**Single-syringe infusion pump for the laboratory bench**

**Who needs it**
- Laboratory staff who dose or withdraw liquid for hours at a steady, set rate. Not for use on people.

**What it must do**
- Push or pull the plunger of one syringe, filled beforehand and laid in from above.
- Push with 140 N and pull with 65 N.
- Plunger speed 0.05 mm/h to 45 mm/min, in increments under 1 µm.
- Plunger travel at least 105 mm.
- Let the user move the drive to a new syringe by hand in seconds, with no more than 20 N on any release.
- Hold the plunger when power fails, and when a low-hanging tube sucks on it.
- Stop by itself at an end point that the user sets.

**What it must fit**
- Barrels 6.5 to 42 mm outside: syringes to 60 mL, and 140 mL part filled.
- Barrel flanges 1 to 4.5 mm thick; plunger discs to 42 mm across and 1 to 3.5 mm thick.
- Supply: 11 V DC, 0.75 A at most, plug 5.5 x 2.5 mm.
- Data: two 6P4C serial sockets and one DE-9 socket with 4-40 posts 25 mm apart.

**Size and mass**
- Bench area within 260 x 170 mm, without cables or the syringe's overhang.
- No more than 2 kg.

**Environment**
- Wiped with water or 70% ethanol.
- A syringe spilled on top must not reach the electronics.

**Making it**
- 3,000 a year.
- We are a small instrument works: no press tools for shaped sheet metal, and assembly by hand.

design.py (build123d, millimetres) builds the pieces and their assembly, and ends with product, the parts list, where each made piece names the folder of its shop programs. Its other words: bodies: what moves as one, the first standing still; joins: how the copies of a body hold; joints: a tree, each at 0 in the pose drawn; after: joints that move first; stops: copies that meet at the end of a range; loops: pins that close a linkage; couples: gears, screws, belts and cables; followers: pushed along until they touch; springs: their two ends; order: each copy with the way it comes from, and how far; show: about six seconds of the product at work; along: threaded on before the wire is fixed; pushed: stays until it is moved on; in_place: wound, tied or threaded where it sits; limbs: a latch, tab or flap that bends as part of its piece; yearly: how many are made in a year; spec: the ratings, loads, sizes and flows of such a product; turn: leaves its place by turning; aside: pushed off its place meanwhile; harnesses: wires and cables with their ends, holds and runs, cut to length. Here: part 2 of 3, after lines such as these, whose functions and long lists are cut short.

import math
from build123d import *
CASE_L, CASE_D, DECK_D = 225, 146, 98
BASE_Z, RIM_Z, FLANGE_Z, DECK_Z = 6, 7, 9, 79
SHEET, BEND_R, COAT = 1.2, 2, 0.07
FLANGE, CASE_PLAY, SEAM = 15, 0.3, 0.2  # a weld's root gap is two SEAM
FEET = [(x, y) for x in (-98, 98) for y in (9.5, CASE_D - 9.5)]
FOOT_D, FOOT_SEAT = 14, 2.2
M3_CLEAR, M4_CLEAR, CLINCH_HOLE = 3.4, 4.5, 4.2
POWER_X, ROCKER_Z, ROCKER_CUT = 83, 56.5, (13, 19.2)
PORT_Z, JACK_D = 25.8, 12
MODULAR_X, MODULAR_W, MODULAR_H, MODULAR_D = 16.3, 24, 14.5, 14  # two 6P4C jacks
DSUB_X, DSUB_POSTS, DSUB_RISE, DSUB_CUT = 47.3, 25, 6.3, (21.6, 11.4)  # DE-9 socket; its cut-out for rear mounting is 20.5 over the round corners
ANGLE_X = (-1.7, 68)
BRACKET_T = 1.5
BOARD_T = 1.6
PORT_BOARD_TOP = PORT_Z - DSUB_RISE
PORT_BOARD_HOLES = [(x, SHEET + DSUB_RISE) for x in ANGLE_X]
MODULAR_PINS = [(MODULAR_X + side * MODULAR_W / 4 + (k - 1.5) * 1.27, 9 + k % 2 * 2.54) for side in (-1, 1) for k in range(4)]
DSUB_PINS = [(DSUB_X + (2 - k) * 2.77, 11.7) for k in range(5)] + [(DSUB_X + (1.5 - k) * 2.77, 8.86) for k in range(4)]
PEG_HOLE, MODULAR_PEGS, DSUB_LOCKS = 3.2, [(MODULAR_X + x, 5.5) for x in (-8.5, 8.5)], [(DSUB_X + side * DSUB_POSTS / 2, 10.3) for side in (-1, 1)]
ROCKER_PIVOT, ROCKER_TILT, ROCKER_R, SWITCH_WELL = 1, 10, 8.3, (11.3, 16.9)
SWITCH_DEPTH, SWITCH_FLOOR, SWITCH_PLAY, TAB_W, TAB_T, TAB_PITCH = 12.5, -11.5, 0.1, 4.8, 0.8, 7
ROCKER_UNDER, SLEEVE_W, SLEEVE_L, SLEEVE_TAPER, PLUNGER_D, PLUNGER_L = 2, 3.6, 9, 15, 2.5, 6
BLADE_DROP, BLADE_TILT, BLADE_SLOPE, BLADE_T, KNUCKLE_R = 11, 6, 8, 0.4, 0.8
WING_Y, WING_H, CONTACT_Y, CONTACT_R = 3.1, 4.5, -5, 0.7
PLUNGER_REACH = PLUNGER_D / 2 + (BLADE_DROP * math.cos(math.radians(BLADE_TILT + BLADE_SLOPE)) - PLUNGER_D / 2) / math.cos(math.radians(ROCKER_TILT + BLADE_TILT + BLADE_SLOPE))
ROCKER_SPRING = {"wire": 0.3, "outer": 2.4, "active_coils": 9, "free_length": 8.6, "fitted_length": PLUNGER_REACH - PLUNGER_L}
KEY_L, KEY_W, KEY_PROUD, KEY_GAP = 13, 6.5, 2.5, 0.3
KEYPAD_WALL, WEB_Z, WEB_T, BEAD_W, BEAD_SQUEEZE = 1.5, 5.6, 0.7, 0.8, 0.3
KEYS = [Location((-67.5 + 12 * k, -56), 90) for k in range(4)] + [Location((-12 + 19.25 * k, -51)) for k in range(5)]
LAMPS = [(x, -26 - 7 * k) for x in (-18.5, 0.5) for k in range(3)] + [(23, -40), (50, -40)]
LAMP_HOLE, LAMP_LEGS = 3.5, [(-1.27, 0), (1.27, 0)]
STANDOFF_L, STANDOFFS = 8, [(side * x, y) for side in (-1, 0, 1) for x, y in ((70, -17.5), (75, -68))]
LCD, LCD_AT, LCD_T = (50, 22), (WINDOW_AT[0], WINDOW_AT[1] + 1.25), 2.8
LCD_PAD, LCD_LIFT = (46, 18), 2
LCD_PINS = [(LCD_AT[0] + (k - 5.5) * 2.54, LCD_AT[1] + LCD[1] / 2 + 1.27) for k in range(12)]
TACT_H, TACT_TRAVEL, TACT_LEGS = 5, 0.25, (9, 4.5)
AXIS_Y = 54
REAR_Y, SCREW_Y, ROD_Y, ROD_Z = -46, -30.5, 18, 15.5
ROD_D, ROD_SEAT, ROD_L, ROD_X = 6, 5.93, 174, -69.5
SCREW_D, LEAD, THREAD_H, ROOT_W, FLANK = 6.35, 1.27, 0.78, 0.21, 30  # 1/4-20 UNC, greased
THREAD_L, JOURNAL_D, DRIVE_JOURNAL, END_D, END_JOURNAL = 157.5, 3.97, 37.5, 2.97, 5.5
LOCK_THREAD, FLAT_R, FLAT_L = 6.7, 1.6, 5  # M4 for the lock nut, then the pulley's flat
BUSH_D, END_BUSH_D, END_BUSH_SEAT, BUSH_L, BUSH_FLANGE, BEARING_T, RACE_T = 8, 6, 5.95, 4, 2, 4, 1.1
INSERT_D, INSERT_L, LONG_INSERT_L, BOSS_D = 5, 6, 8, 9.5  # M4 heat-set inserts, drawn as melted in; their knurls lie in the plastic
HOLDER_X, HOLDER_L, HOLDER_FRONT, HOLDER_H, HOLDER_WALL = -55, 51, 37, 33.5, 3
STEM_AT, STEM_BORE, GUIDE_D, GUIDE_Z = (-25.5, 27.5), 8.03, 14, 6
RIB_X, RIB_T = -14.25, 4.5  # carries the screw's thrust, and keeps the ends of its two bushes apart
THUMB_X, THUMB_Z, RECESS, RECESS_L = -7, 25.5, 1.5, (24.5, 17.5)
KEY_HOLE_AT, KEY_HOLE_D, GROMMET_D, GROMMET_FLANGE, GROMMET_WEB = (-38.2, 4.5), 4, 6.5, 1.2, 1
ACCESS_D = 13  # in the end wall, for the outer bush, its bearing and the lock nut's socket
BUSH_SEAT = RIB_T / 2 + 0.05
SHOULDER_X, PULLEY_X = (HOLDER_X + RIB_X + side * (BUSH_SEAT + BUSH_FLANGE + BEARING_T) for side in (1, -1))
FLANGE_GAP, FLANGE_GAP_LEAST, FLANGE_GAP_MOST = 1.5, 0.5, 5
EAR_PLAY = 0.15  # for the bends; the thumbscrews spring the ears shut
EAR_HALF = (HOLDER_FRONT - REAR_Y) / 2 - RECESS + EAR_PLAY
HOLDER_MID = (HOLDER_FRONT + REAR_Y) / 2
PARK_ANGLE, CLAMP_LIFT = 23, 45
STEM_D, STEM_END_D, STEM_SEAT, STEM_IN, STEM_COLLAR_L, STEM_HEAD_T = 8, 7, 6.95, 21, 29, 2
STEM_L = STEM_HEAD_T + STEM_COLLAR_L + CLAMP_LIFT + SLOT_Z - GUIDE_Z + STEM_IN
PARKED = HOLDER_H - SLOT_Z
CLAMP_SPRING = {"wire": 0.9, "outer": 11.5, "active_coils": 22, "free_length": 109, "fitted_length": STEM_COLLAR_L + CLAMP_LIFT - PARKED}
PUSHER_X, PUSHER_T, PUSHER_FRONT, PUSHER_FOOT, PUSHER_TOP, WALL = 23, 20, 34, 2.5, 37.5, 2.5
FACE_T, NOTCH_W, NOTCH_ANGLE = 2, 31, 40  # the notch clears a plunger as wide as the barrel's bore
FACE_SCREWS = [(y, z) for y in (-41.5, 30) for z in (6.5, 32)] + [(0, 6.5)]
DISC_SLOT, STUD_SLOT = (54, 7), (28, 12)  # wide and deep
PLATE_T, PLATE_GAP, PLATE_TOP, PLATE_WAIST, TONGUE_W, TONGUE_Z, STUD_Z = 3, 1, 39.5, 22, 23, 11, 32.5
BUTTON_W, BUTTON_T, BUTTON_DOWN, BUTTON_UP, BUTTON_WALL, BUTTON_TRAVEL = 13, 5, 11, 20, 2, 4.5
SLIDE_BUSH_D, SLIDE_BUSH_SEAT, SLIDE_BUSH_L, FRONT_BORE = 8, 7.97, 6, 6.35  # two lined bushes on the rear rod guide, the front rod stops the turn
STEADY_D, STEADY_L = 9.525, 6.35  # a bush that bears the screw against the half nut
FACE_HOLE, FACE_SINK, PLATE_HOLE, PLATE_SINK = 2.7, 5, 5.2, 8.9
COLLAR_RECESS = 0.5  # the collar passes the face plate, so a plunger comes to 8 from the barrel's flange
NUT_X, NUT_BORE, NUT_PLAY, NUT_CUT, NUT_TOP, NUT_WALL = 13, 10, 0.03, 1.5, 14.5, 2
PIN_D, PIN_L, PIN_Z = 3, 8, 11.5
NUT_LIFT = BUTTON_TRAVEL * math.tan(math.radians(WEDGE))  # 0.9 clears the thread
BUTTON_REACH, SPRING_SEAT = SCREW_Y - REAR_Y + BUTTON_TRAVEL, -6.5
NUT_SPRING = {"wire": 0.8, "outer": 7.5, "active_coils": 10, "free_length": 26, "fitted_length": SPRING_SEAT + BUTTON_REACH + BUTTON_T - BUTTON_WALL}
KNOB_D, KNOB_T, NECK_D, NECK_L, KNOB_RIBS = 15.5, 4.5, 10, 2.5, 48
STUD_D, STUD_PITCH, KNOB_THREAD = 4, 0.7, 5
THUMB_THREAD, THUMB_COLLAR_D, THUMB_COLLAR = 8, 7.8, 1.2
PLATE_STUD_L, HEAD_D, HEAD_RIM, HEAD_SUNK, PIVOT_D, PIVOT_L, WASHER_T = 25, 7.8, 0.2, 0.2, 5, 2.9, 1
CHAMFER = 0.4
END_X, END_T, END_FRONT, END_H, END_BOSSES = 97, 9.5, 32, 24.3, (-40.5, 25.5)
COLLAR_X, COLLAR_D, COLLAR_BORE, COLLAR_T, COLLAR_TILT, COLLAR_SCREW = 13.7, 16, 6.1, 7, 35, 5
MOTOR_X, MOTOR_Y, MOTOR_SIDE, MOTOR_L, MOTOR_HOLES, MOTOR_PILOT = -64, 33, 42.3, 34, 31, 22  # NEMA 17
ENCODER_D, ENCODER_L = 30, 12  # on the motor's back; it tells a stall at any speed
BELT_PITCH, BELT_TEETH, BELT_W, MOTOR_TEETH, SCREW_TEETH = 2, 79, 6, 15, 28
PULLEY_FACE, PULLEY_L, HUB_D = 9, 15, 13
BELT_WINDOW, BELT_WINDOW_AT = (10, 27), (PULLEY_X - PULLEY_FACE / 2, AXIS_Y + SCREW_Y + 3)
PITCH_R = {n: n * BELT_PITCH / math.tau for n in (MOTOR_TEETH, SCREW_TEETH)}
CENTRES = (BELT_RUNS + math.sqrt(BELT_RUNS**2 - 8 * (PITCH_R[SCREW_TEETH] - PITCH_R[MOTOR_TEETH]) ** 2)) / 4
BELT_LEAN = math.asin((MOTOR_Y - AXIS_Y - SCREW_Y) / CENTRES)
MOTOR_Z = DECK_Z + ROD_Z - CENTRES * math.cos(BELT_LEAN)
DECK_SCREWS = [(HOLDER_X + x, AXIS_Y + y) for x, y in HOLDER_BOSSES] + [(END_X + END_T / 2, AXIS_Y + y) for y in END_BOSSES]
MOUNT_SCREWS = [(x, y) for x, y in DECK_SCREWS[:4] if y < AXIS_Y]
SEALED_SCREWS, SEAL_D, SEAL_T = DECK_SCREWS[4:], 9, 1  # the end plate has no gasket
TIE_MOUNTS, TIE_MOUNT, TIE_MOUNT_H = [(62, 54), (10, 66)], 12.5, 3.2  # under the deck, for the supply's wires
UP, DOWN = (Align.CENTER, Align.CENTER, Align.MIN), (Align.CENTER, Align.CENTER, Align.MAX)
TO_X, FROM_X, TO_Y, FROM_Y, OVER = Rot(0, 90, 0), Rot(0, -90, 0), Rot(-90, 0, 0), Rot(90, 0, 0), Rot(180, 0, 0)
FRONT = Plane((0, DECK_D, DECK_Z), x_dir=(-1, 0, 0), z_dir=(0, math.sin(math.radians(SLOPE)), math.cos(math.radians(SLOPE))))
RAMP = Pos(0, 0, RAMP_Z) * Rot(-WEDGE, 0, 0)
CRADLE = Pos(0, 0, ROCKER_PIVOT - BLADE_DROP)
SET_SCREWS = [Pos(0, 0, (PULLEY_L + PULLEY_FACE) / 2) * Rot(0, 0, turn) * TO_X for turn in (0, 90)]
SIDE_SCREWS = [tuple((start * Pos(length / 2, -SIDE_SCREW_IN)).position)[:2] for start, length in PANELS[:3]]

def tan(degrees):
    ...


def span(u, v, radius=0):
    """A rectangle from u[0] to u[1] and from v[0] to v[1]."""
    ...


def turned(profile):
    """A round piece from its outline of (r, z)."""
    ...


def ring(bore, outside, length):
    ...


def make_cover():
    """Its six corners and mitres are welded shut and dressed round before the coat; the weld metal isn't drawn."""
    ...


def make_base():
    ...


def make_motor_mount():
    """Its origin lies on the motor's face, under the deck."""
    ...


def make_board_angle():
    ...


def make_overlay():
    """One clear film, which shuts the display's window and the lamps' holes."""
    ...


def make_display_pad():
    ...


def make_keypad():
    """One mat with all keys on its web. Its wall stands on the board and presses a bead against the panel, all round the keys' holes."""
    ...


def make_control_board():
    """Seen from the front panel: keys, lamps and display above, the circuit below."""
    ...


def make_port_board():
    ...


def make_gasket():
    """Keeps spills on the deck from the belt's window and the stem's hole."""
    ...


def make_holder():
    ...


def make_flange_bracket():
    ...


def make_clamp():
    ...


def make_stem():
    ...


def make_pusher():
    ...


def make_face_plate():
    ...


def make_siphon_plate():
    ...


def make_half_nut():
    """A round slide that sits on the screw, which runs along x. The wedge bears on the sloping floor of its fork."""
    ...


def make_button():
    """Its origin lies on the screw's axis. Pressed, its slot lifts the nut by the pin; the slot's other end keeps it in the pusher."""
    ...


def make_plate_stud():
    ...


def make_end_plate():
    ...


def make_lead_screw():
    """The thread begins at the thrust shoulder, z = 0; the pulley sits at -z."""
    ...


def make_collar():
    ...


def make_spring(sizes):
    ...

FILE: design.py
# ---------------------------------------------------------------- bought parts

def make_rod(d, length):
    with BuildPart() as rod:
        Cylinder(d / 2, length, align=UP)
        chamfer(rod.edges().filter_by(GeomType.CIRCLE), CHAMFER)
    return rod.part


def make_spring_pin():
    """Drawn as fitted; free, it is 3.3 to 3.5 across."""
    with BuildPart() as pin:
        add(make_rod(PIN_D, PIN_L))
        Hole(0.9)
        Box(0.3, PIN_D, PIN_L, align=(Align.CENTER, Align.MIN, Align.MIN), mode=Mode.SUBTRACT)
    return pin.part


def make_knob(bore=0):
    """Its origin lies on the neck's end."""
    def ribbed(d):
        return [Vector(d / 2 - 0.45 * (k % 2), 0).rotate(Axis.Z, 180 * k / KNOB_RIBS) for k in range(2 * KNOB_RIBS)]

    with BuildPart() as knob:
        for z, d in ((NECK_L, KNOB_D), (NECK_L + KNOB_T, KNOB_D - 2 * KNOB_T * tan(2))):
            with BuildSketch(Plane.XY.offset(z)):
                Polygon(*ribbed(d), align=None)
        loft(ruled=True)
        Cone(KNOB_D / 2 + NECK_L + KNOB_T - 0.7, KNOB_D / 2 - 0.7, NECK_L + KNOB_T, align=UP, mode=Mode.INTERSECT)
        Cone(NECK_D / 2 - 0.1, NECK_D / 2, NECK_L, align=UP)
        if bore:
            Cylinder(bore / 2, KNOB_THREAD, align=UP, mode=Mode.SUBTRACT)
    return knob.part


def make_thumbscrew():
    """Its steel collar bears on the bracket's ear."""
    with BuildPart() as screw:
        Cylinder(STUD_D / 2, THUMB_THREAD, align=DOWN)
        chamfer(screw.edges().group_by(Axis.Z)[0], 0.5)
        Cylinder(THUMB_COLLAR_D / 2, THUMB_COLLAR, align=UP)
        add(Pos(0, 0, THUMB_COLLAR) * make_knob())
    return screw.part


def make_pan_screw(d, length):
    head, high = {3: (5.6, 2.4), 4: (8, 3.1)}[d]
    with BuildPart() as screw:
        Cylinder(head / 2, high, align=UP)
        fillet(screw.edges().group_by(Axis.Z)[-1], high / 2)
        Cylinder(d / 2, length, align=DOWN)
        with Locations((0, 0, high)), PolarLocations(0, 2, angular_range=180):
            Box(head / 2, d / 5, high / 2, align=DOWN, mode=Mode.SUBTRACT)
    return screw.part


def make_socket_screw(d, length, key, head=None):
    with BuildPart() as screw:
        Cylinder(d / 2, length, align=DOWN)
        chamfer(screw.edges().group_by(Axis.Z)[0], 0.12 * d)
        if head:
            Cylinder(head / 2, d, align=UP)
        with BuildSketch(Plane.XY.offset(d if head else 0)):
            RegularPolygon(key / 2, 6, major_radius=False)
        extrude(amount=-0.4 * d, mode=Mode.SUBTRACT)
    return screw.part


def make_face_screw():
    with BuildPart() as screw:
        add(turned([(0, -10), (0.8, -10), (1.25, -9), (1.25, -1.25), (2.35, -0.15), (2.35, 0), (0, 0)]))
        with PolarLocations(0, 2, angular_range=180):
            Box(2.4, 0.5, 0.9, align=DOWN, mode=Mode.SUBTRACT)
    return screw.part


def make_clinch_nut():
    return turned([(1.5, -0.9), (CLINCH_HOLE / 2, -0.9), (CLINCH_HOLE / 2, 0), (3.15, 0), (3.15, 1.5), (1.5, 1.5)])


def make_standoff():
    return turned([(1.5, 0), (CLINCH_HOLE / 2, 0), (CLINCH_HOLE / 2, STANDOFF_L), (0, STANDOFF_L), (0, 5), (1.5, 5)])


def make_insert(length):
    return turned([(2, 0), (2, -length), (INSERT_D / 2, -length), (INSERT_D / 2, 0)])


def make_grommet():
    with BuildPart() as grommet:
        with Locations((0, 0, 0), (0, 0, -GROMMET_WEB - GROMMET_FLANGE)):
            Cylinder(GROMMET_D / 2, GROMMET_FLANGE, align=UP)
        fillet(grommet.edges().filter_by(GeomType.CIRCLE), 0.45)
        Cylinder(KEY_HOLE_D / 2, GROMMET_WEB, align=DOWN)
        Hole(1.25)  # grips the key's corners
    return grommet.part


def make_hole_plug():
    shank = ACCESS_D / 2 - 0.05
    with BuildPart() as plug:
        add(turned([(0, 1.5), (8.25, 1.2), (8.25, 0), (shank, 0), (shank, -0.4), (shank + 0.38, -3.8), (shank - 0.5, -9.5), (shank - 1.1, -9.5), (shank - 1.1, 0), (0, 0)]))
        with Locations((0, 0, -0.8)), PolarLocations(0, 2, angular_range=180):
            Box(2 * ACCESS_D, 1.6, 10, align=DOWN, mode=Mode.SUBTRACT)
    return plug.part


def make_tie_mount():
    with BuildPart() as mount:
        Box(TIE_MOUNT, TIE_MOUNT, 1, align=UP)
        Box(6, 6, TIE_MOUNT_H, align=UP)
        with Locations((0, 0, 1)):
            Box(3, 6, 1.2, align=UP, mode=Mode.SUBTRACT)
    return mount.part


def make_flanged_bush():
    return turned([(2, BUSH_FLANGE - BUSH_L), (BUSH_D / 2, BUSH_FLANGE - BUSH_L), (BUSH_D / 2, 0), (6, 0), (6, BUSH_FLANGE), (2, BUSH_FLANGE)])


def make_thrust_bearing():
    """Its housing washer and its ring of balls; the shaft washer lies on top."""
    return turned([(2.1, 0), (4.5, 0), (4.5, RACE_T), (4.1, RACE_T), (4.1, BEARING_T - RACE_T), (2.4, BEARING_T - RACE_T), (2.4, RACE_T), (2.1, RACE_T)])


def make_foot():
    return turned([(1.65, 0), (1.65, -FOOT_SEAT), (3.4, -FOOT_SEAT), (3.4, -BASE_Z), (FOOT_D / 2 - 0.8, -BASE_Z), (FOOT_D / 2 - 0.2, 0.6 - BASE_Z), (FOOT_D / 2, 0)])


def make_hex_key():
    with BuildPart() as key:
        with BuildLine():
            FilletPolyline((0, 54, 0), (0, 0, 0), (-17, 0, 0), radius=3)
        with BuildSketch(Plane.XZ.offset(-54)):
            RegularPolygon(1.25, 6, major_radius=False)
        sweep()
    return key.part


def make_motor():
    with BuildPart() as motor:
        Box(MOTOR_SIDE, MOTOR_SIDE, MOTOR_L, align=DOWN)
        chamfer(motor.edges().filter_by(Axis.Z), 4.5)
        Cylinder(ENCODER_D / 2, MOTOR_L + ENCODER_L, align=DOWN)
        Cylinder(MOTOR_PILOT / 2, 2, align=UP)
        Hole(2.6, 7)
        with GridLocations(MOTOR_HOLES, MOTOR_HOLES, 2, 2):
            Hole(1.5, 4.5)
    return motor.part


def make_motor_shaft():
    with BuildPart() as shaft:
        add(turned([(0, -6.8), (2.5, -6.8), (2.5, 23.7), (2.2, 24), (0, 24)]))
        with Locations((3, 0, 24)):
            Box(2, 5, 15, align=DOWN, mode=Mode.SUBTRACT)
    return shaft.part


def make_pulley(teeth, bore):
    tip = PITCH_R[teeth] - 0.254
    with BuildPart() as pulley:
        with BuildSketch():
            Circle(tip)
            with PolarLocations(tip - 0.15, teeth):
                Circle(0.6, mode=Mode.SUBTRACT)
        extrude(amount=PULLEY_FACE)
        with Locations((0, 0, 0), (0, 0, PULLEY_FACE - 1)):
            Cylinder(tip + 1.7, 1, align=UP)
        with Locations((0, 0, PULLEY_FACE)):
            Cylinder(HUB_D / 2, PULLEY_L - PULLEY_FACE, align=UP)
        Hole(bore / 2, PULLEY_L)
        with Locations(*SET_SCREWS):
            Cylinder(1.5, HUB_D, align=UP, mode=Mode.SUBTRACT)
    return pulley.part


def make_belt():
    """Round the screw's pulley at the origin and the motor's toward +x; its teeth lie in the pulleys' grooves."""
    large, small = PITCH_R[SCREW_TEETH], PITCH_R[MOTOR_TEETH]
    lean = math.degrees(math.asin((large - small) / CENTRES))
    with BuildPart() as belt:  # its back only
        for off, mode in ((0.376, Mode.ADD), (-0.254, Mode.SUBTRACT)):
            a, b = (Vector(x, 0) + Vector(0, r + off).rotate(Axis.Z, -lean) for x, r in ((0, large), (CENTRES, small)))
            with BuildSketch():
                with BuildLine():
                    Line(a, b)
                    ThreePointArc(b, (CENTRES + small + off, 0), (b.X, -b.Y))
                    Line((b.X, -b.Y), (a.X, -a.Y))
                    ThreePointArc((a.X, -a.Y), (-large - off, 0), a)
                make_face()
            extrude(amount=BELT_W / 2, both=True, mode=mode)
    return belt.part


def blade_trough(wall):
    """The corners of the room between the contact blade's wings, grown by a wall."""
    half = WING_Y + wall
    heel = -wall - half * tan(BLADE_SLOPE)
    return [(-half, heel), (0, -wall), (half, heel), (half, WING_H), (-half, WING_H)]


def make_switch():
    """Rocker switch for a cut-out of 19.2 x 13; its rim seats on z = 0. Its two terminals are drawn in one with it."""
    stop = ROCKER_PIVOT - ROCKER_R * math.sin(math.asin(ROCKER_UNDER / ROCKER_R) + math.radians(ROCKER_TILT))
    heel = (CRADLE * Rot(BLADE_TILT, 0, 0) * Pos(0, *blade_trough(BLADE_T)[0])).position
    contact = (CRADLE * Rot(-BLADE_TILT, 0, 0) * Pos(0, CONTACT_Y, WING_H - BLADE_T / 2)).position
    with BuildPart() as housing:
        with BuildSketch():
            RectangleRounded(15, 21, 1)
        extrude(amount=2)
        chamfer(housing.edges().group_by(Axis.Z)[-1], 0.5)
        Box(12.7, 18.9, SWITCH_DEPTH, align=DOWN)
        with BuildSketch(Plane.YZ):  # snap wedges
            Polygon((9.4, -0.8), (9.4, -8), (10.15, -2.9), align=None)
            mirror(about=Plane.YZ)
        extrude(amount=2.8, both=True)
        with Locations((0, 0, stop)):
            Box(*SWITCH_WELL, SWITCH_DEPTH, align=UP, mode=Mode.SUBTRACT)  # its floor stops the rocker both ways
        with Locations((0, 0, SWITCH_FLOOR)):
            Box(TAB_W + 2 * SWITCH_PLAY, SWITCH_WELL[1], SWITCH_DEPTH, align=UP, mode=Mode.SUBTRACT)  # guides the blade
        with BuildSketch(Plane.YZ):
            add(span((-TAB_PITCH - TAB_T / 2, contact.Y + CONTACT_R / 2), (SWITCH_FLOOR, contact.Z + CONTACT_R + TAB_T)))  # the outer terminal, bent over the contact
            add(span((-TAB_PITCH + TAB_T / 2, 0), (SWITCH_FLOOR, contact.Z + CONTACT_R)), mode=Mode.SUBTRACT)
            add(span((heel.Y - TAB_T / 2, heel.Y + TAB_T / 2), (SWITCH_FLOOR, heel.Z)))  # the open blade's rest
            add(span((-KNUCKLE_R, KNUCKLE_R), (SWITCH_FLOOR, CRADLE.position.Z - (BLADE_T + KNUCKLE_R) / 2)))  # the middle terminal's cradle
            with Locations((0, CRADLE.position.Z)):
                Circle(KNUCKLE_R, mode=Mode.SUBTRACT)
        extrude(amount=TAB_W / 2, both=True)
        with Locations(Pos(0, 0, ROCKER_PIVOT) * TO_X):
            Cylinder(0.65, 12.2, mode=Mode.SUBTRACT)
        with Locations((0, 0, -SWITCH_DEPTH), (0, -TAB_PITCH, -SWITCH_DEPTH)):
            Box(TAB_W, TAB_T, 7.5, align=DOWN)
    return housing.part


def make_rocker():
    with BuildPart() as rocker:
        with BuildSketch(Plane.YZ):
            Circle(ROCKER_R)
            Polygon((0, 1.3), (-ROCKER_R, 2.8), (-ROCKER_R, -ROCKER_UNDER), (ROCKER_R, -ROCKER_UNDER), (ROCKER_R, 2.8), align=None, mode=Mode.INTERSECT)
        extrude(amount=5.5, both=True)
        Cylinder(0.6, 12.1, rotation=(0, 90, 0))
        with BuildSketch(Plane.YZ):  # the sleeve for spring and plunger; its flanks push a stuck blade over
            Trapezoid(SLEEVE_W + 2 * SLEEVE_L * tan(SLEEVE_TAPER), SLEEVE_L, 90 - SLEEVE_TAPER, rotation=180, align=(Align.CENTER, Align.MIN))
        extrude(amount=SLEEVE_W / 2, both=True)
        Cylinder((PLUNGER_D + SWITCH_PLAY) / 2, SLEEVE_L, align=DOWN, mode=Mode.SUBTRACT)
    return rocker.part


def make_rocker_plunger():
    """Its nose lies at the origin."""
    with BuildPart() as plunger, Locations((0, 0, PLUNGER_D / 2)):
        Sphere(PLUNGER_D / 2)
        Cylinder(PLUNGER_D / 2, PLUNGER_L - PLUNGER_D / 2, align=UP)
    return plunger.part


def make_contact_blade():
    """A see-saw about its ridge, which lies on the x axis; one of its two wings carries the contact."""
    with BuildPart() as blade:
        with BuildSketch(Plane.YZ):
            Circle(KNUCKLE_R)
            Polygon(*blade_trough(BLADE_T), align=None)
            add(span((CONTACT_Y - CONTACT_R - BLADE_T / 2, 0), (WING_H - BLADE_T, WING_H)))
            Polygon(*blade_trough(0), align=None, mode=Mode.SUBTRACT)
        extrude(amount=TAB_W / 2, both=True)
        with Locations((0, CONTACT_Y, WING_H - BLADE_T / 2)):
            Sphere(CONTACT_R)
    return blade.part


def make_dc_jack():
    """For a 5.5 x 2.5 plug; its flange seats behind the panel at z = 0, and its M12 x 1 neck stands out."""
    with BuildPart() as jack:
        add(turned([(0, -8), (5, -8), (5, -2), (7, -2), (7, 0), (JACK_D / 2, 0), (JACK_D / 2, 9), (JACK_D / 2 - 0.6, 9.6), (3.15, 9.6), (3.15, 0), (1.2, 0), (1.2, 8.6), (0, 8.6)]))
        with Locations((0, 0, -8)), GridLocations(6, 0, 2, 1):
            Box(0.4, 2.2, 4.5, align=DOWN)
    return jack.part


def make_hex_nut(flats, bore, high):
    with BuildPart() as nut:
        with BuildSketch():
            RegularPolygon(flats / 2, 6, major_radius=False)
            Circle(bore / 2, mode=Mode.SUBTRACT)
        extrude(amount=high)
    return nut.part


def make_lock_nut():
    return make_hex_nut(7, 4, 3.2) + turned([(2, 3.2), (3.3, 3.2), (3.3, 4.5), (2.8, 5), (2, 5)])


def make_jack_post():
    with BuildPart() as post:
        add(make_hex_nut(4.75, 2.85, 4.8))
        with Locations((0, 0, 0.8)):
            Cylinder(1.425, 5.8, align=DOWN)  # 4-40
    return post.part


def d_shape(wide, high):
    with BuildSketch(mode=Mode.PRIVATE) as shape:
        Trapezoid(wide, high, 80, rotation=180)
        fillet(shape.vertices(), high / 4)
    return shape.sketch


def board_pins(places, d=0.6):
    with BuildPart() as pins, Locations(*places):
        Cylinder(d / 2, 3, align=DOWN)
    return pins.part


def make_d_shell():
    with BuildPart() as shell:
        with BuildSketch(Plane.XZ), Locations((0, DSUB_RISE)):
            RectangleRounded(30.8, 12.5, 1)
            with GridLocations(DSUB_POSTS, 0, 2, 1):
                Circle(1.55, mode=Mode.SUBTRACT)
        extrude(amount=-0.8)
        for wide, high, mode in ((17, 7.9, Mode.ADD), (16, 7, Mode.SUBTRACT)):
            with BuildSketch(Plane.XZ), Locations((0, DSUB_RISE)):
                add(d_shape(wide, high))
            extrude(amount=6, mode=mode)
    return shell.part


def make_d_socket():
    with BuildPart() as socket:
        with BuildSketch(Plane.XZ.offset(-0.8)):
            add(span((-15.4, 15.4), (0, 12.5)))
            with Locations((0, DSUB_RISE)), GridLocations(DSUB_POSTS, 0, 2, 1):
                Circle(1.425, mode=Mode.SUBTRACT)
        extrude(amount=-11.5)
        with Locations((-DSUB_X, -SHEET)):
            add([board_pins(DSUB_PINS), board_pins(DSUB_LOCKS, PEG_HOLE - 0.1)])
    return socket.part


def make_d_insert():
    with BuildPart() as insert:
        with BuildSketch(Plane.XZ), Locations((0, DSUB_RISE)):
            add(d_shape(16, 7))
            with Locations(*[(x - DSUB_X, 1.42 if k < 5 else -1.42) for k, (x, _) in enumerate(DSUB_PINS)]):
                Circle(0.7, mode=Mode.SUBTRACT)
        extrude(amount=6.1)
    return insert.part


def make_modular_jack():
    with BuildPart() as jack:
        Box(MODULAR_W, MODULAR_D, MODULAR_H, align=(Align.CENTER, Align.MIN, Align.MIN))
        with BuildSketch(Plane.XZ), GridLocations(MODULAR_W / 2, 0, 2, 1):
            for wide, top in ((9.9, 9), (6.3, 11), (4.1, 13)):  # the 6P4C plug, and its latch
                add(span((-wide / 2, wide / 2), (2, top)))
        extrude(amount=1.5 - MODULAR_D, mode=Mode.SUBTRACT)
        with Locations(*[(x - MODULAR_X, 4, 2) for x, _ in MODULAR_PINS]):
            Box(0.45, 7, 0.45, rotation=(20, 0, 0), align=(Align.CENTER, Align.MIN, Align.CENTER))  # contacts
        with Locations((-MODULAR_X, 0)):
            add([board_pins(MODULAR_PINS), board_pins(MODULAR_PEGS, PEG_HOLE - 0.1)])
    return jack.part


def make_display():
    with BuildPart() as display:
        with Locations(LCD_AT):
            Box(*LCD, LCD_T, align=UP)
        with Locations(*[(x, y + 0.15, 1.3) for x, y in LCD_PINS]):
            Box(0.6, 2, 0.3, align=(Align.CENTER, Align.MAX, Align.MAX))
            Box(0.6, 0.3, 1.3 + 7, align=(Align.CENTER, Align.MAX, Align.MAX))
    return display.part


def make_lamp():
    with BuildPart() as lamp:
        Cylinder(1.5, 5.16, align=UP)
        fillet(lamp.edges().group_by(Axis.Z)[-1], 1.4)
        Cylinder(1.9, 1, align=UP)
        with Locations(*LAMP_LEGS):
            Box(0.5, 0.5, 4, align=DOWN)
    return lamp.part


def make_tact_switch():
    with BuildPart() as body:
        Box(6, 6, 3.5, align=UP)
        with GridLocations(0, TACT_LEGS[1], 1, 2):
            Box(TACT_LEGS[0], 0.7, 0.3, align=UP)
        with Locations((0, 0, 3.5)):
            Hole(1.85, 1.3)
    return body.part


def make_tact_button():
    return turned([(0, 2.7), (1.75, 2.7), (1.75, TACT_H), (0, TACT_H)])


# ---------------------------------------------------------------- places

ROD_LINE = DECK_Z + ROD_Z
HOLDER = Pos(HOLDER_X, AXIS_Y, DECK_Z)
PUSHER = Pos(PUSHER_X, AXIS_Y, DECK_Z)
END = Pos(END_X, AXIS_Y, DECK_Z)
SCREW = Pos(0, AXIS_Y + SCREW_Y, ROD_LINE)
MOTOR = Pos(MOTOR_X, MOTOR_Y, MOTOR_Z) * FROM_X * Rot(0, 0, 180)
PULLEYS = [SCREW * Pos(PULLEY_X, 0, 0) * FROM_X * Rot(0, 0, 180), MOTOR * Pos(0, 0, MOTOR_X - PULLEY_X + PULLEY_FACE) * OVER]
BUSHES = [SCREW * Pos(HOLDER_X + RIB_X + side * BUSH_SEAT, 0, 0) * Rot(0, 90 * side, 0) for side in (1, -1)]
CLAMP = HOLDER * Pos(*STEM_AT, HOLDER_H) * Rot(0, 0, PARK_ANGLE)
EARS = [HOLDER * Pos(THUMB_X, HOLDER_MID + side * EAR_HALF, THUMB_Z) * Rot(-90 * side, 0, 0) for side in (-1, 1)]
STUD = PUSHER * Pos(PLATE_GAP + HEAD_SUNK, 0, STUD_Z) * TO_X
NUT = PUSHER * Pos(NUT_X, SCREW_Y, ROD_Z)
COLLAR = Pos(COLLAR_X, AXIS_Y + ROD_Y, ROD_LINE) * Rot(COLLAR_TILT, 0, 0) * TO_X
GRUB = COLLAR * Pos(0, 0, COLLAR_T / 2) * FROM_X * Pos(0, 0, ROD_D / 2 + 5)
KEY_HOLE = HOLDER * Pos(KEY_HOLE_AT[0], REAR_Y, KEY_HOLE_AT[1])
BOARD_FACE = FRONT.location * Pos(0, 0, -STANDOFF_L)
PORTS = Pos(0, 0, PORT_BOARD_TOP)
SWITCH = Pos(POWER_X, 0, ROCKER_Z) * FROM_Y
ROCKER_OFF = SWITCH * Pos(0, 0, ROCKER_PIVOT) * Rot(-ROCKER_TILT, 0, 0)
JACK = Pos(POWER_X, SHEET, PORT_Z) * FROM_Y
SIDES = [Pos(side * CASE_L / 2, y, z) * Rot(0, 90 * side, 0) for side in (-1, 1) for y, z in SIDE_SCREWS]
SOLES = [Pos(x, y, BASE_Z) for x, y in FEET]
ANGLES = [PORTS * Pos(x, SHEET, 0) for x in ANGLE_X]
TIES = [Pos(x, y, DECK_Z - SHEET) * OVER for x, y in TIE_MOUNTS]

if __name__ == "__main__":
    m3x5, m3x6, m4x8, insert, thumbscrew = make_pan_screw(3, 5), make_pan_screw(3, 6), make_pan_screw(4, 8), make_insert(INSERT_L), make_thumbscrew()
    tact, tact_button, clinch_nut = make_tact_switch(), make_tact_button(), make_clinch_nut()
    assembly = Compound(children=[
        Pos() * make_cover(),  # Cover-1
        Pos() * make_base(),  # Base-1
        *[place * Pos(0, 0, -2 * SHEET - CASE_PLAY) * OVER * clinch_nut for place in SIDES],  # Clinch nut
        *[place * Pos(0, 0, SHEET) * clinch_nut for place in SOLES],  # Clinch nut
        *[place * make_foot() for place in SOLES],  # Foot
        *[place * m3x5 for place in SIDES],  # Case screw
        *[place * Pos(0, 0, -FOOT_SEAT) * OVER * m3x6 for place in SOLES],  # Foot screw
        HOLDER * make_holder(),  # Holder-1
        HOLDER * make_gasket(),  # Gasket-1
        HOLDER * Pos(0.5 - HOLDER_L, SCREW_Y, ROD_Z) * FROM_X * make_hole_plug(),  # Hole plug-1
        END * make_end_plate(),  # End plate-1
        *[Pos(x, y, DECK_Z) * OVER * insert for x, y in DECK_SCREWS],  # Insert
        *[place * Pos(0, 0, -EAR_PLAY) * insert for place in EARS],  # Insert
        PUSHER * Pos(STUD_SLOT[1], 0, STUD_Z) * FROM_X * make_insert(LONG_INSERT_L),  # Long insert-1
        *[Pos(x, y, DECK_Z - SHEET - BRACKET_T * ((x, y) in MOUNT_SCREWS) - SEAL_T * ((x, y) in SEALED_SCREWS)) * OVER * m4x8 for x, y in DECK_SCREWS],  # Deck screw
        *[Pos(x, y, DECK_Z - SHEET) * OVER * ring(4.3, SEAL_D, SEAL_T) for x, y in SEALED_SCREWS],  # Seal washer
        *[Pos(ROD_X, AXIS_Y + y, ROD_LINE) * TO_X * make_rod(ROD_D, ROD_L) for y in (-ROD_Y, ROD_Y)],  # Guide rod
        SCREW * Pos(SHOULDER_X, 0, 0) * TO_X * make_lead_screw(),  # Lead screw-1
        *[place * make_flanged_bush() for place in BUSHES],  # Thrust bush
        *[place * Pos(0, 0, BUSH_FLANGE) * make_thrust_bearing() for place in BUSHES],  # Thrust bearing
        *[place * Pos(0, 0, BUSH_FLANGE + BEARING_T - RACE_T) * ring(4, 8.8, RACE_T) for place in BUSHES],  # Shaft washer
        PULLEYS[0] * Pos(0, 0, PULLEY_L) * make_lock_nut(),  # Lock nut-1
        SCREW * Pos(END_X + 0.2, 0, 0) * TO_X * ring(3, END_BUSH_D, BUSH_L),  # End bush-1
        Pos(MOTOR_X, 0, DECK_Z - SHEET) * make_motor_mount(),  # Motor mount-1
        MOTOR * make_motor(),  # Motor-1
        MOTOR * make_motor_shaft(),  # Motor shaft-1
        *[MOTOR * place * Pos(0, 0, BRACKET_T) * make_socket_screw(3, 5, 2.5, 5.5) for place in GridLocations(MOTOR_HOLES, MOTOR_HOLES, 2, 2)],  # Motor screw
        PULLEYS[0] * make_pulley(SCREW_TEETH, 4),  # Screw pulley-1
        PULLEYS[1] * make_pulley(MOTOR_TEETH, 5),  # Motor pulley-1
        *[pulley * place * Pos(0, 0, tip + 4) * make_socket_screw(3, 4, 1.5) for pulley, tips in zip(PULLEYS, ((FLAT_R, 2), (2, 2.5))) for place, tip in zip(SET_SCREWS, tips)],  # Pulley screw
        SCREW * Pos(BELT_WINDOW_AT[0], 0, 0) * Rot(math.degrees(BELT_LEAN), 0, 0) * TO_X * make_belt(),  # Belt-1
        HOLDER * Pos(FLANGE_GAP, 0, 0) * make_flange_bracket(),  # Flange bracket-1
        *[place * Pos(0, 0, BRACKET_T) * thumbscrew for place in EARS],  # Thumbscrew
        CLAMP * make_clamp(),  # Clamp-1
        CLAMP * Pos(0, 0, STEM_IN - STEM_L) * make_stem(),  # Stem-1
        CLAMP * Pos(0, 0, STEM_IN - STEM_L + STEM_HEAD_T) * make_spring(CLAMP_SPRING),  # Clamp spring-1
        PUSHER * make_pusher(),  # Pusher-1
        *[PUSHER * Pos(x, -ROD_Y, ROD_Z) * TO_X * ring(ROD_D + 0.03, SLIDE_BUSH_D, SLIDE_BUSH_L) for x in (0, PUSHER_T - SLIDE_BUSH_L)],  # Slide bush
        PUSHER * Pos(0, SCREW_Y, ROD_Z) * TO_X * ring(SCREW_D + 0.05, STEADY_D, STEADY_L),  # Steady bush-1
        PUSHER * Pos(-FACE_T, 0, 0) * make_face_plate(),  # Face plate-1
        *[PUSHER * Pos(-FACE_T, y, z) * FROM_X * make_face_screw() for y, z in FACE_SCREWS],  # Face screw
        PUSHER * Pos(PLATE_GAP, 0, 0) * make_siphon_plate(),  # Anti-siphon plate-1
        STUD * make_plate_stud(),  # Plate stud-1
        STUD * Pos(0, 0, PIVOT_L) * ring(4.3, 12, WASHER_T),  # Plate washer-1
        STUD * Pos(0, 0, PIVOT_L + WASHER_T) * make_hex_nut(7, STUD_D, 3.2),  # Plate nut-1
        STUD * Pos(0, 0, PLATE_STUD_L - KNOB_THREAD) * make_knob(STUD_D),  # Plate knob-1
        NUT * make_half_nut(),  # Half nut-1
        NUT * Pos(-PIN_L / 2, 0, PIN_Z) * TO_X * make_spring_pin(),  # Nut pin-1
        NUT * Pos(0, SPRING_SEAT, 0) * FROM_Y * make_spring(NUT_SPRING),  # Nut spring-1

        NUT * make_button(),  # Release button-1
        COLLAR * make_collar(),  # Stop collar-1
        GRUB * make_socket_screw(COLLAR_SCREW, 5, 2.5),  # Collar screw-1
        KEY_HOLE * Pos(0, GROMMET_FLANGE, 0) * FROM_Y * make_grommet(),  # Grommet-1
        KEY_HOLE * Pos(0, -3.3, 0) * Rot(0, -9, 0) * make_hex_key(),  # Hex key-1
        FRONT.location * make_overlay(),  # Overlay-1
        *[BOARD_FACE * Pos(x, y) * make_standoff() for x, y in STANDOFFS],  # Standoff
        BOARD_FACE * Pos(0, 0, -BOARD_T) * make_control_board(),  # Control board-1
        *[BOARD_FACE * Pos(x, y, -BOARD_T) * OVER * m3x5 for x, y in STANDOFFS],  # Board screw
        BOARD_FACE * Pos(LCD_AT) * make_display_pad(),  # Display pad-1
        BOARD_FACE * Pos(0, 0, LCD_LIFT) * make_display(),  # Display-1
        *[BOARD_FACE * Pos(x, y) * make_lamp() for x, y in LAMPS],  # Lamp
        *[BOARD_FACE * place * tact for place in KEYS],  # Key switch
        *[BOARD_FACE * place * tact_button for place in KEYS],  # Key plunger
        BOARD_FACE * make_keypad(),  # Keypad-1
        PORTS * Pos(0, 0, -BOARD_T) * make_port_board(),  # Port board-1
        *[place * make_board_angle() for place in ANGLES],  # Board angle
        *[PORTS * Pos(x, y, -BOARD_T) * OVER * m3x5 for x, y in PORT_BOARD_HOLES],  # Angle screw
        *[Pos(x, 0, PORT_Z) * FROM_Y * m3x5 for x in ANGLE_X],  # Port screw
        PORTS * Pos(MODULAR_X, 0, 0) * make_modular_jack(),  # Serial jacks-1
        PORTS * Pos(DSUB_X, SHEET, 0) * make_d_socket(),  # D socket-1
        PORTS * Pos(DSUB_X, SHEET, 0) * make_d_shell(),  # D shell-1
        PORTS * Pos(DSUB_X, SHEET, 0) * make_d_insert(),  # D insert-1
        *[Pos(DSUB_X + side * DSUB_POSTS / 2, 0, PORT_Z) * FROM_Y * make_jack_post() for side in (-1, 1)],  # Jack post
        JACK * make_dc_jack(),  # DC jack-1
        JACK * Pos(0, 0, SHEET) * make_hex_nut(14, JACK_D, 2),  # Jack nut-1
        SWITCH * make_switch(),  # Power switch-1
        ROCKER_OFF * make_rocker(),  # Rocker-1
        ROCKER_OFF * OVER * make_spring(ROCKER_SPRING),  # Rocker spring-1
        ROCKER_OFF * Pos(0, 0, -PLUNGER_REACH) * make_rocker_plunger(),  # Rocker plunger-1
        SWITCH * CRADLE * Rot(BLADE_TILT, 0, 0) * make_contact_blade(),  # Contact blade-1
        *[place * make_tie_mount() for place in TIES],  # Tie mount
    ])


def copies(name, last, first=1):
    return [f"{name}-{k}" for k in range(first, last + 1)]


def made(folder, material, finish):
    return {"folder": folder, "material": material, "finish": finish}


def bought(name, material, finish, **more):
    return {"bought": name, "material": material, "finish": finish, **more}


def thread(male, d, pitch, start, end):
    return {"male": male, "d": d, "pitch": pitch, "from": start, "to": end}


def at(place, x=0, y=0, z=0):
    return [round(v, 3) for v in (place * Pos(x, y, z)).position]


def way(place, x=0, y=0, z=1):
    return [round(v, 4) for v in (place * Pos(x, y, z)).position - place.position]


def put(names, side, travel):
    return {"put": [names] if isinstance(names, str) else names, "from": side, "travel": travel}


def joint(name, kind, on, place, axis, limits=None, **more):
    return {"name": name, "type": kind, "on": on, "moves": name, "at": place, "axis": axis, **({"range": limits} if limits else {}), **more}


def act(name, move, grip, place, by, curve):
    return {"act": name, "joint": move, "from": curve[0][0], "to": curve[-1][0], "grip": grip, "at": place, "hold": "Cover-1", "by": by, "curve": curve, "source": "worked"}


X, Y, Z, NX, NY, NZ = [1, 0, 0], [0, 1, 0], [0, 0, 1], [-1, 0, 0], [0, -1, 0], [0, 0, -1]
OUT, IN = way(BOARD_FACE), way(BOARD_FACE, z=-1)
RED, BLACK, NYLON, SHEET_STEEL = "#a51c22 paint", "black plastic", "PA6-GF30", "steel DC01"
STAINLESS, STAINLESS_SHEET, HARD_STAINLESS = "stainless steel 303", "stainless steel 304", "stainless steel 17-4PH"  # the last as bar in state H1025, turned with carbide
STEPPER = "stepper motor NEMA 17, 42 x 34, 0.9 degrees, 1.3 A, 2.4 ohm, 0.26 N m, D shaft 5 x 24, with encoder of 200 lines, 5 V"
TACT = "tactile switch 6 x 6 x 5, surface mount, 1.6 N"
BEARING = "stainless thrust ball bearing SF4-9M, 4 x 9 x 4"
D_SOCKET = "D-sub socket DE-9, right-angle, for boards"
ROCKER = "snap-in power switch with rocker, face 21 x 15, one pole, 6 A, tabs 4.8, 3 N"
COLLAR_HOME = HOLDER_X + FLANGE_GAP + BRACKET_T - COLLAR_X
COLLAR_FREE = PUSHER_X + COLLAR_RECESS - COLLAR_X - COLLAR_T
STROKE = [COLLAR_HOME - COLLAR_FREE, END_X - PUSHER_X - PUSHER_T]
COLLAR_ASIDE = {"collar screw": 180, "collar": COLLAR_HOME}
MOTOR_PER_MM = 360 / LEAD * SCREW_TEETH / MOTOR_TEETH
PLATE_TRAVEL = [-PLATE_GAP, DISC_SLOT[1] - PLATE_T - PLATE_GAP]
PLATE_PLAY = [PLATE_T - HEAD_SUNK - PIVOT_L, (PLATE_SINK - HEAD_D) / 2 - HEAD_SUNK - HEAD_RIM]  # to the washer, and to the head
PLATE_TURN = [round(360 * (mm + play) / STUD_PITCH) for mm, play in zip(PLATE_TRAVEL, PLATE_PLAY)]
LINK = ["+5V", "GND", "RX", "TX", "TRIGGER", "REVERSE", "EVENT", "PROGRAM_OUT", "PROGRAM_IN", "RUNNING", "INFUSING"]
ENCODER = ["+5V", "GND", "COUNT_A", "COUNT_B"]
OVER_VEE = -90 - PARK_ANGLE
KEY_ROOT = 15
KEY_TURN = math.degrees(TACT_TRAVEL / KEY_ROOT)

product = {
    "name": "Single-syringe infusion pump",
    "yearly": 3000,
    "pieces": {
        "Cover": made("cover", SHEET_STEEL, RED),
        "Base": made("base", SHEET_STEEL, RED),
        "Motor mount": made("motor_mount", SHEET_STEEL, "zinc steel"),
        "Board angle": {**made("board_angle", SHEET_STEEL, "zinc steel"), "threads": [thread(False, 3, 0.5, [0, DSUB_RISE, 0], [0, DSUB_RISE, BRACKET_T]), thread(False, 3, 0.5, [0, 0, DSUB_RISE], [0, BRACKET_T, DSUB_RISE])]},
        "Flange bracket": made("flange_bracket", STAINLESS_SHEET, "blackened steel"),
        "Face plate": made("face_plate", STAINLESS_SHEET, "blackened steel"),
        "Anti-siphon plate": made("siphon_plate", NYLON, BLACK),
        "Overlay": made("overlay", "PET", "clear"),
        "Gasket": made("gasket", "foam", "black rubber"),  # closed-cell EPDM, self-adhesive
        "Display pad": made("display_pad", "foam", "black rubber"),  # adhesive on both faces
        "Holder": made("holder", NYLON, BLACK),
        "End plate": made("end_plate", NYLON, BLACK),
        "Pusher": made("pusher", NYLON, BLACK),
        "Clamp": made("clamp", NYLON, BLACK),
        "Release button": made("button", "acetal (POM)", "white plastic"),
        "Keypad": made("keypad", "silicone", "grey rubber"),
        "Lead screw": {**made("lead_screw", STAINLESS, "stainless steel"), "threads": [thread(True, STUD_D, STUD_PITCH, [0, 0, -DRIVE_JOURNAL], [0, 0, LOCK_THREAD - DRIVE_JOURNAL])]},
        "Stop collar": {**made("collar", STAINLESS, "stainless steel"), "threads": [thread(False, COLLAR_SCREW, 0.8, [-COLLAR_D / 2, 0, COLLAR_T / 2], [-COLLAR_BORE / 2, 0, COLLAR_T / 2])]},
        "Stem": made("stem", STAINLESS, "blackened steel"),
        "Plate stud": {**made("plate_stud", HARD_STAINLESS, "blackened steel"), "threads": [thread(True, STUD_D, STUD_PITCH, [0, 0, PIVOT_L + WASHER_T], [0, 0, PLATE_STUD_L])]},
        "Half nut": made("half_nut", "brass C360", "brass"),
        "Clamp spring": made("clamp_spring", "stainless steel 304", "stainless steel"),
        "Nut spring": made("nut_spring", "stainless steel 304", "stainless steel"),
        "Control board": made("control_board", "FR4", "green plastic"),
        "Port board": made("port_board", "FR4", "green plastic"),
        "Foot screw": {"bought": "ISO7045 M3x6"},
        **{name: {"bought": "ISO7045 M3x5"} for name in ("Case screw", "Port screw", "Angle screw", "Board screw")},
        "Deck screw": {"bought": "ISO7045 M4x8"},
        "Motor screw": {"bought": "ISO4762 M3x5"},  # thread glue, which is not among the joins, locks these, the pulleys' screws and the plate's nut
        "Pulley screw": {"bought": "ISO4026 M3x4"},
        "Collar screw": {"bought": "ISO4026 M5x5", "finish": "blackened steel"},
        "Face screw": bought("countersunk thread-forming screw for plastics 2.5 x 10", "steel", "blackened steel", threads=[thread(True, 2.5, -1.1, [0, 0, -1.3], [0, 0, -10])]),
        "Clinch nut": {"bought": "CLINCH M3"},
        "Standoff": bought("blind self-clinching standoff M3 x 8", "steel", RED, threads=[thread(False, 3, 0.5, [0, 0, 0], [0, 0, 4.5])]),
        "Insert": {"bought": "INSERT M4x6"},
        "Long insert": {"bought": "INSERT M4x8"},
        "Thumbscrew": bought("thumb screw M4 x 8, stainless, with collar and moulded knurled head 16", "stainless steel 303", BLACK, grams=2.5, threads=[thread(True, STUD_D, STUD_PITCH, [0, 0, -THUMB_THREAD], [0, 0, 0])]),
        "Plate knob": bought("knurled knob 16, with blind brass insert M4", "PA6", BLACK, grams=1.8, threads=[thread(False, STUD_D, STUD_PITCH, [0, 0, 0], [0, 0, KNOB_THREAD])]),
        "Guide rod": bought(f"hardened and ground linear shaft 6 h6 x {ROD_L}, chamfered", "stainless steel 440C", "stainless steel"),
        "Slide bush": bought("wrapped composite bush 6 x 8 x 6", "mild steel strip with sintered bronze and PTFE lining", "tin-plated steel", grams=1),
        "Steady bush": bought("sintered bronze bush 1/4 x 3/8 x 1/4 inch", "sintered bronze", "bronze"),
        "Nut pin": bought("slotted spring pin ISO 8752 3 x 8", "spring steel", "steel"),
        "Hole plug": bought("hole plug 13 mm, flat head 16.5, panel 0.8 to 3.2", "pa66", BLACK, grams=0.7),
        "Grommet": bought("rubber grommet for a 4 mm hole, 4 x 2.5, 1 mm panel", "rubber", "black rubber", grams=0.1),
        "Tie mount": bought("self-adhesive cable tie mount 12.5 x 12.5", "pa66", "white plastic", grams=0.4),
        "Plate washer": bought("large or penny washer ISO7093 M4, 12 x 1", "steel", "blackened steel"),
        "Seal washer": bought("nylon sealing washer M4, 9 x 1", "pa66", "white plastic"),
        "Plate nut": {"bought": "ISO4032 M4", "finish": "blackened steel"},
        "Lock nut": {"bought": "ISO10511 M4"},  # sets the screw's end play, and takes the thrust of infusion
        **{name: bought(BEARING, "stainless steel 440C", "steel") for name in ("Thrust bearing", "Shaft washer")},
        "Thrust bush": bought("flanged sintered bush 4 x 8 x 4, flange 12 x 2", "sintered bronze", "bronze"),
        "End bush": bought("sintered bronze bush 3 x 6 x 4", "sintered bronze", "bronze"),
        "Foot": bought("rubber foot 14 x 6 with a moulded-in washer, screw hole M3", "rubber", "black rubber"),
        "Hex key": bought("hex key 2.5, ISO 2936", "steel", "blackened steel"),
        "Motor": bought(STEPPER, "steel", "black paint", grams=235, threads=[thread(False, 3, 0.5, at(place), at(place, z=-4.5)) for place in GridLocations(MOTOR_HOLES, MOTOR_HOLES, 2, 2)]),
        "Motor shaft": bought(STEPPER, "steel", "steel"),
        **{name: bought(f"timing pulley GT2, {teeth} teeth, bore {bore}", "aluminium", "aluminium", threads=[thread(False, 3, 0.5, at(place, z=bore / 2), at(place, z=HUB_D / 2)) for place in SET_SCREWS])
           for name, teeth, bore in (("Screw pulley", SCREW_TEETH, 4), ("Motor pulley", MOTOR_TEETH, 5))},
        "Belt": bought(f"timing belt GT2, {BELT_TEETH} teeth, {BELT_W} wide", "rubber", "black rubber"),
        "Display": bought("LCD glass, 4 digits, 12 pins, 50 x 22", "glass", "#8a9488 plastic", grams=8),
        "Lamp": {"bought": "LED 3", "finish": "red led"},
        "Key switch": bought(TACT, "PA6", BLACK, grams=0.2),
        "Key plunger": bought(TACT, "PA6", BLACK, grams=0.05),
        "Serial jacks": bought("modular jack 6P4C, two ports, for boards", "PBT-GF30", BLACK, grams=4),
        "D socket": bought(D_SOCKET, "PBT-GF30", BLACK, grams=5, threads=[thread(False, 2.85, 0.635, [x, 0.8, DSUB_RISE], [x, 6, DSUB_RISE]) for x in (-DSUB_POSTS / 2, DSUB_POSTS / 2)]),
        "D shell": bought(D_SOCKET, "steel", "nickel", grams=2),
        "D insert": bought(D_SOCKET, "PBT-GF30", BLACK, grams=1),
        "Jack post": bought("D-sub jack post 4-40", "brass", "nickel", threads=[thread(True, 2.85, 0.635, [0, 0, 0], [0, 0, -5])]),
        "DC jack": bought("DC panel jack 5.5 x 2.5, neck M12 x 1, 5 A", "PA6", BLACK, grams=4, threads=[thread(True, JACK_D, 1, [0, 0, 0], [0, 0, 9])]),
        "Jack nut": bought("panel nut M12 x 1, hexagon 14, 2 thick", "brass", "nickel", threads=[thread(False, JACK_D, 1, [0, 0, 0], [0, 0, 2])]),
        "Power switch": bought(ROCKER, "PA6", BLACK, grams=3),
        "Rocker": bought(ROCKER, "PA6", BLACK, grams=1),
        "Rocker spring": bought(ROCKER, "spring steel", "steel", grams=0.04),
        "Rocker plunger": bought(ROCKER, "acetal (POM)", "white plastic", grams=0.04),
        "Contact blade": bought(ROCKER, "brass", "silver", grams=0.3),
    },
    "bodies": {
        "frame": ["Cover-1"],
        "motor": ["Motor shaft-1", "Motor pulley-1", *copies("Pulley screw", 4, 3)],
        "screw": ["Lead screw-1", "Screw pulley-1", *copies("Pulley screw", 2), *copies("Shaft washer", 2), "Lock nut-1"],
        "pusher": ["Pusher-1", "Face plate-1", *copies("Face screw", len(FACE_SCREWS)), "Long insert-1", *copies("Slide bush", 2), "Steady bush-1", "Nut spring-1"],
        "button": ["Release button-1"],
        "nut": ["Half nut-1", "Nut pin-1"],
        "plate knob": ["Plate stud-1", "Plate knob-1", "Plate washer-1", "Plate nut-1"],
        "plate": ["Anti-siphon plate-1"],
        "rear knob": ["Thumbscrew-1"],
        "front knob": ["Thumbscrew-2"],
        "bracket": ["Flange bracket-1"],
        "clamp": ["Clamp-1", "Stem-1"],
        "collar": ["Stop collar-1"],
        "collar screw": ["Collar screw-1"],
        "hex key": ["Hex key-1"],
        "rocker": ["Rocker-1", "Rocker spring-1"],
        "rocker plunger": ["Rocker plunger-1"],
        "blade": ["Contact blade-1"],
        **{f"plunger {k}": [f"Key plunger-{k}"] for k in range(1, len(KEYS) + 1)},
    },
    "joins": [
        *[[nut, "Base-1", "press"] for nut in copies("Clinch nut", 10)],
        *[[standoff, "Cover-1", "press"] for standoff in copies("Standoff", 6)],
        # The knurled inserts are melted in, not pressed cold
        *[[name, "Holder-1", "press"] for name in copies("Insert", 4) + copies("Insert", 8, 7) + copies("Thrust bush", 2)],
        *[[name, "End plate-1", "press"] for name in ("Insert-5", "Insert-6", "End bush-1")],
        *[[name, "Pusher-1", "press"] for name in ("Long insert-1", *copies("Slide bush", 2), "Steady bush-1")],
        *[[rod, block, "press"] for rod in copies("Guide rod", 2) for block in ("Holder-1", "End plate-1")],  # home on the floor of each socket
        ["Stem-1", "Clamp-1", "press"], ["Nut pin-1", "Half nut-1", "press"],
        ["Plate knob-1", "Plate stud-1", "glue"],  # screwed home with high-strength thread glue
        ["Power switch-1", "Cover-1", "snap"], ["Hole plug-1", "Holder-1", "snap"], ["Grommet-1", "Holder-1", "snap"],
        *[[name, "Cover-1", "glue"] for name in ("Overlay-1", *copies("Tie mount", len(TIES)))],
        ["Gasket-1", "Holder-1", "glue"], ["Display pad-1", "Control board-1", "glue"], ["Display pad-1", "Display-1", "glue"],
        *[[name, "Control board-1", "solder"] for name in ("Display-1", *copies("Lamp", len(LAMPS)), *copies("Key switch", len(KEYS)))],
        ["Serial jacks-1", "Port board-1", "solder"], ["D socket-1", "Port board-1", "solder"],
    ],
    "joints": [
        # With the nut open the motor turns without end; its range is the turns of one stroke
        joint("motor", "hinge", "frame", at(MOTOR), X, [round(-mm * MOTOR_PER_MM) for mm in STROKE[::-1]], after=COLLAR_ASIDE),
        joint("screw", "hinge", "frame", at(SCREW), X, after=COLLAR_ASIDE),
        joint("pusher", "slide", "frame", at(PUSHER, z=ROD_Z), X, STROKE, after=COLLAR_ASIDE),
        joint("button", "slide", "pusher", at(NUT), Y, [0, BUTTON_TRAVEL]),
        joint("nut", "slide", "pusher", at(NUT), Z, [0, NUT_LIFT]),
        joint("plate knob", "screw", "pusher", at(STUD), X, PLATE_TURN, pitch=STUD_PITCH),
        joint("plate", "slide", "pusher", at(STUD), X, PLATE_TRAVEL),
        *[joint(name, "screw", "frame", at(place), way(place), [0, 10 * 360], pitch=STUD_PITCH, comes_out=True) for name, place in zip(("rear knob", "front knob"), EARS)],
        joint("bracket", "slide", "frame", at(HOLDER, z=THUMB_Z), X, [FLANGE_GAP_LEAST - FLANGE_GAP, FLANGE_GAP_MOST - FLANGE_GAP], after={"rear knob": 180, "front knob": 180}, holds_by=["Thumbscrew-1", "Flange bracket-1"]),  # both thumbscrews hold it
        joint("clamp", "turn-slide", "frame", at(CLAMP), Z, {"slide": [-PARKED, CLAMP_LIFT - PARKED], "turn": [-180, 180]}, after={"clamp.turn": OVER_VEE}),
        joint("collar", "slide", "frame", at(COLLAR), X, [COLLAR_HOME, COLLAR_FREE], after={"collar screw": 180}, holds_by=["Collar screw-1", "Guide rod-2"]),
        joint("collar screw", "screw", "collar", at(GRUB), way(GRUB), [0, 7 * 360], pitch=0.8, comes_out=True),
        joint("hex key", "slide", "frame", at(KEY_HOLE), NY, [0, 55], loose=True, holds_by=["Grommet-1", "Hex key-1"]),
        joint("rocker", "hinge", "frame", at(ROCKER_OFF), X, [0, 2 * ROCKER_TILT], holds_by=["Rocker plunger-1", "Contact blade-1"]),
        joint("rocker plunger", "slide", "rocker", at(ROCKER_OFF, z=-SLEEVE_L), way(ROCKER_OFF), [0, PLUNGER_REACH - BLADE_DROP]),
        joint("blade", "hinge", "frame", at(SWITCH * CRADLE), NX, [0, 2 * BLADE_TILT]),
        *[joint(f"plunger {k}", "slide", "frame", at(BOARD_FACE * place, z=TACT_H), IN, [0, TACT_TRAVEL]) for k, place in enumerate(KEYS, 1)],
    ],
    "limbs": [{"name": f"key {k}", "of": "Keypad-1", "box": [[v + side * size / 2 for v, size in zip(at(place), sizes)] + [z] for side, z in ((-1, TACT_H - 0.1), (1, STANDOFF_L + KEY_PROUD + 0.1))],
               "at": at(BOARD_FACE * place, KEY_ROOT, 0, WEB_Z), "axis": way(BOARD_FACE * place, 0, -1, 0), "range": [0, KEY_TURN]}
              for k, place in enumerate(KEYS, 1) for sizes in [(KEY_W + 1, KEY_L + 1) if place.orientation.Z else (KEY_L + 1, KEY_W + 1)]],
    "loops": [{"type": "slot", "between": ["button", "nut"], "at": at(NUT, z=PIN_Z), "axis": X, "along": way(RAMP, 0, 1, 0)}],
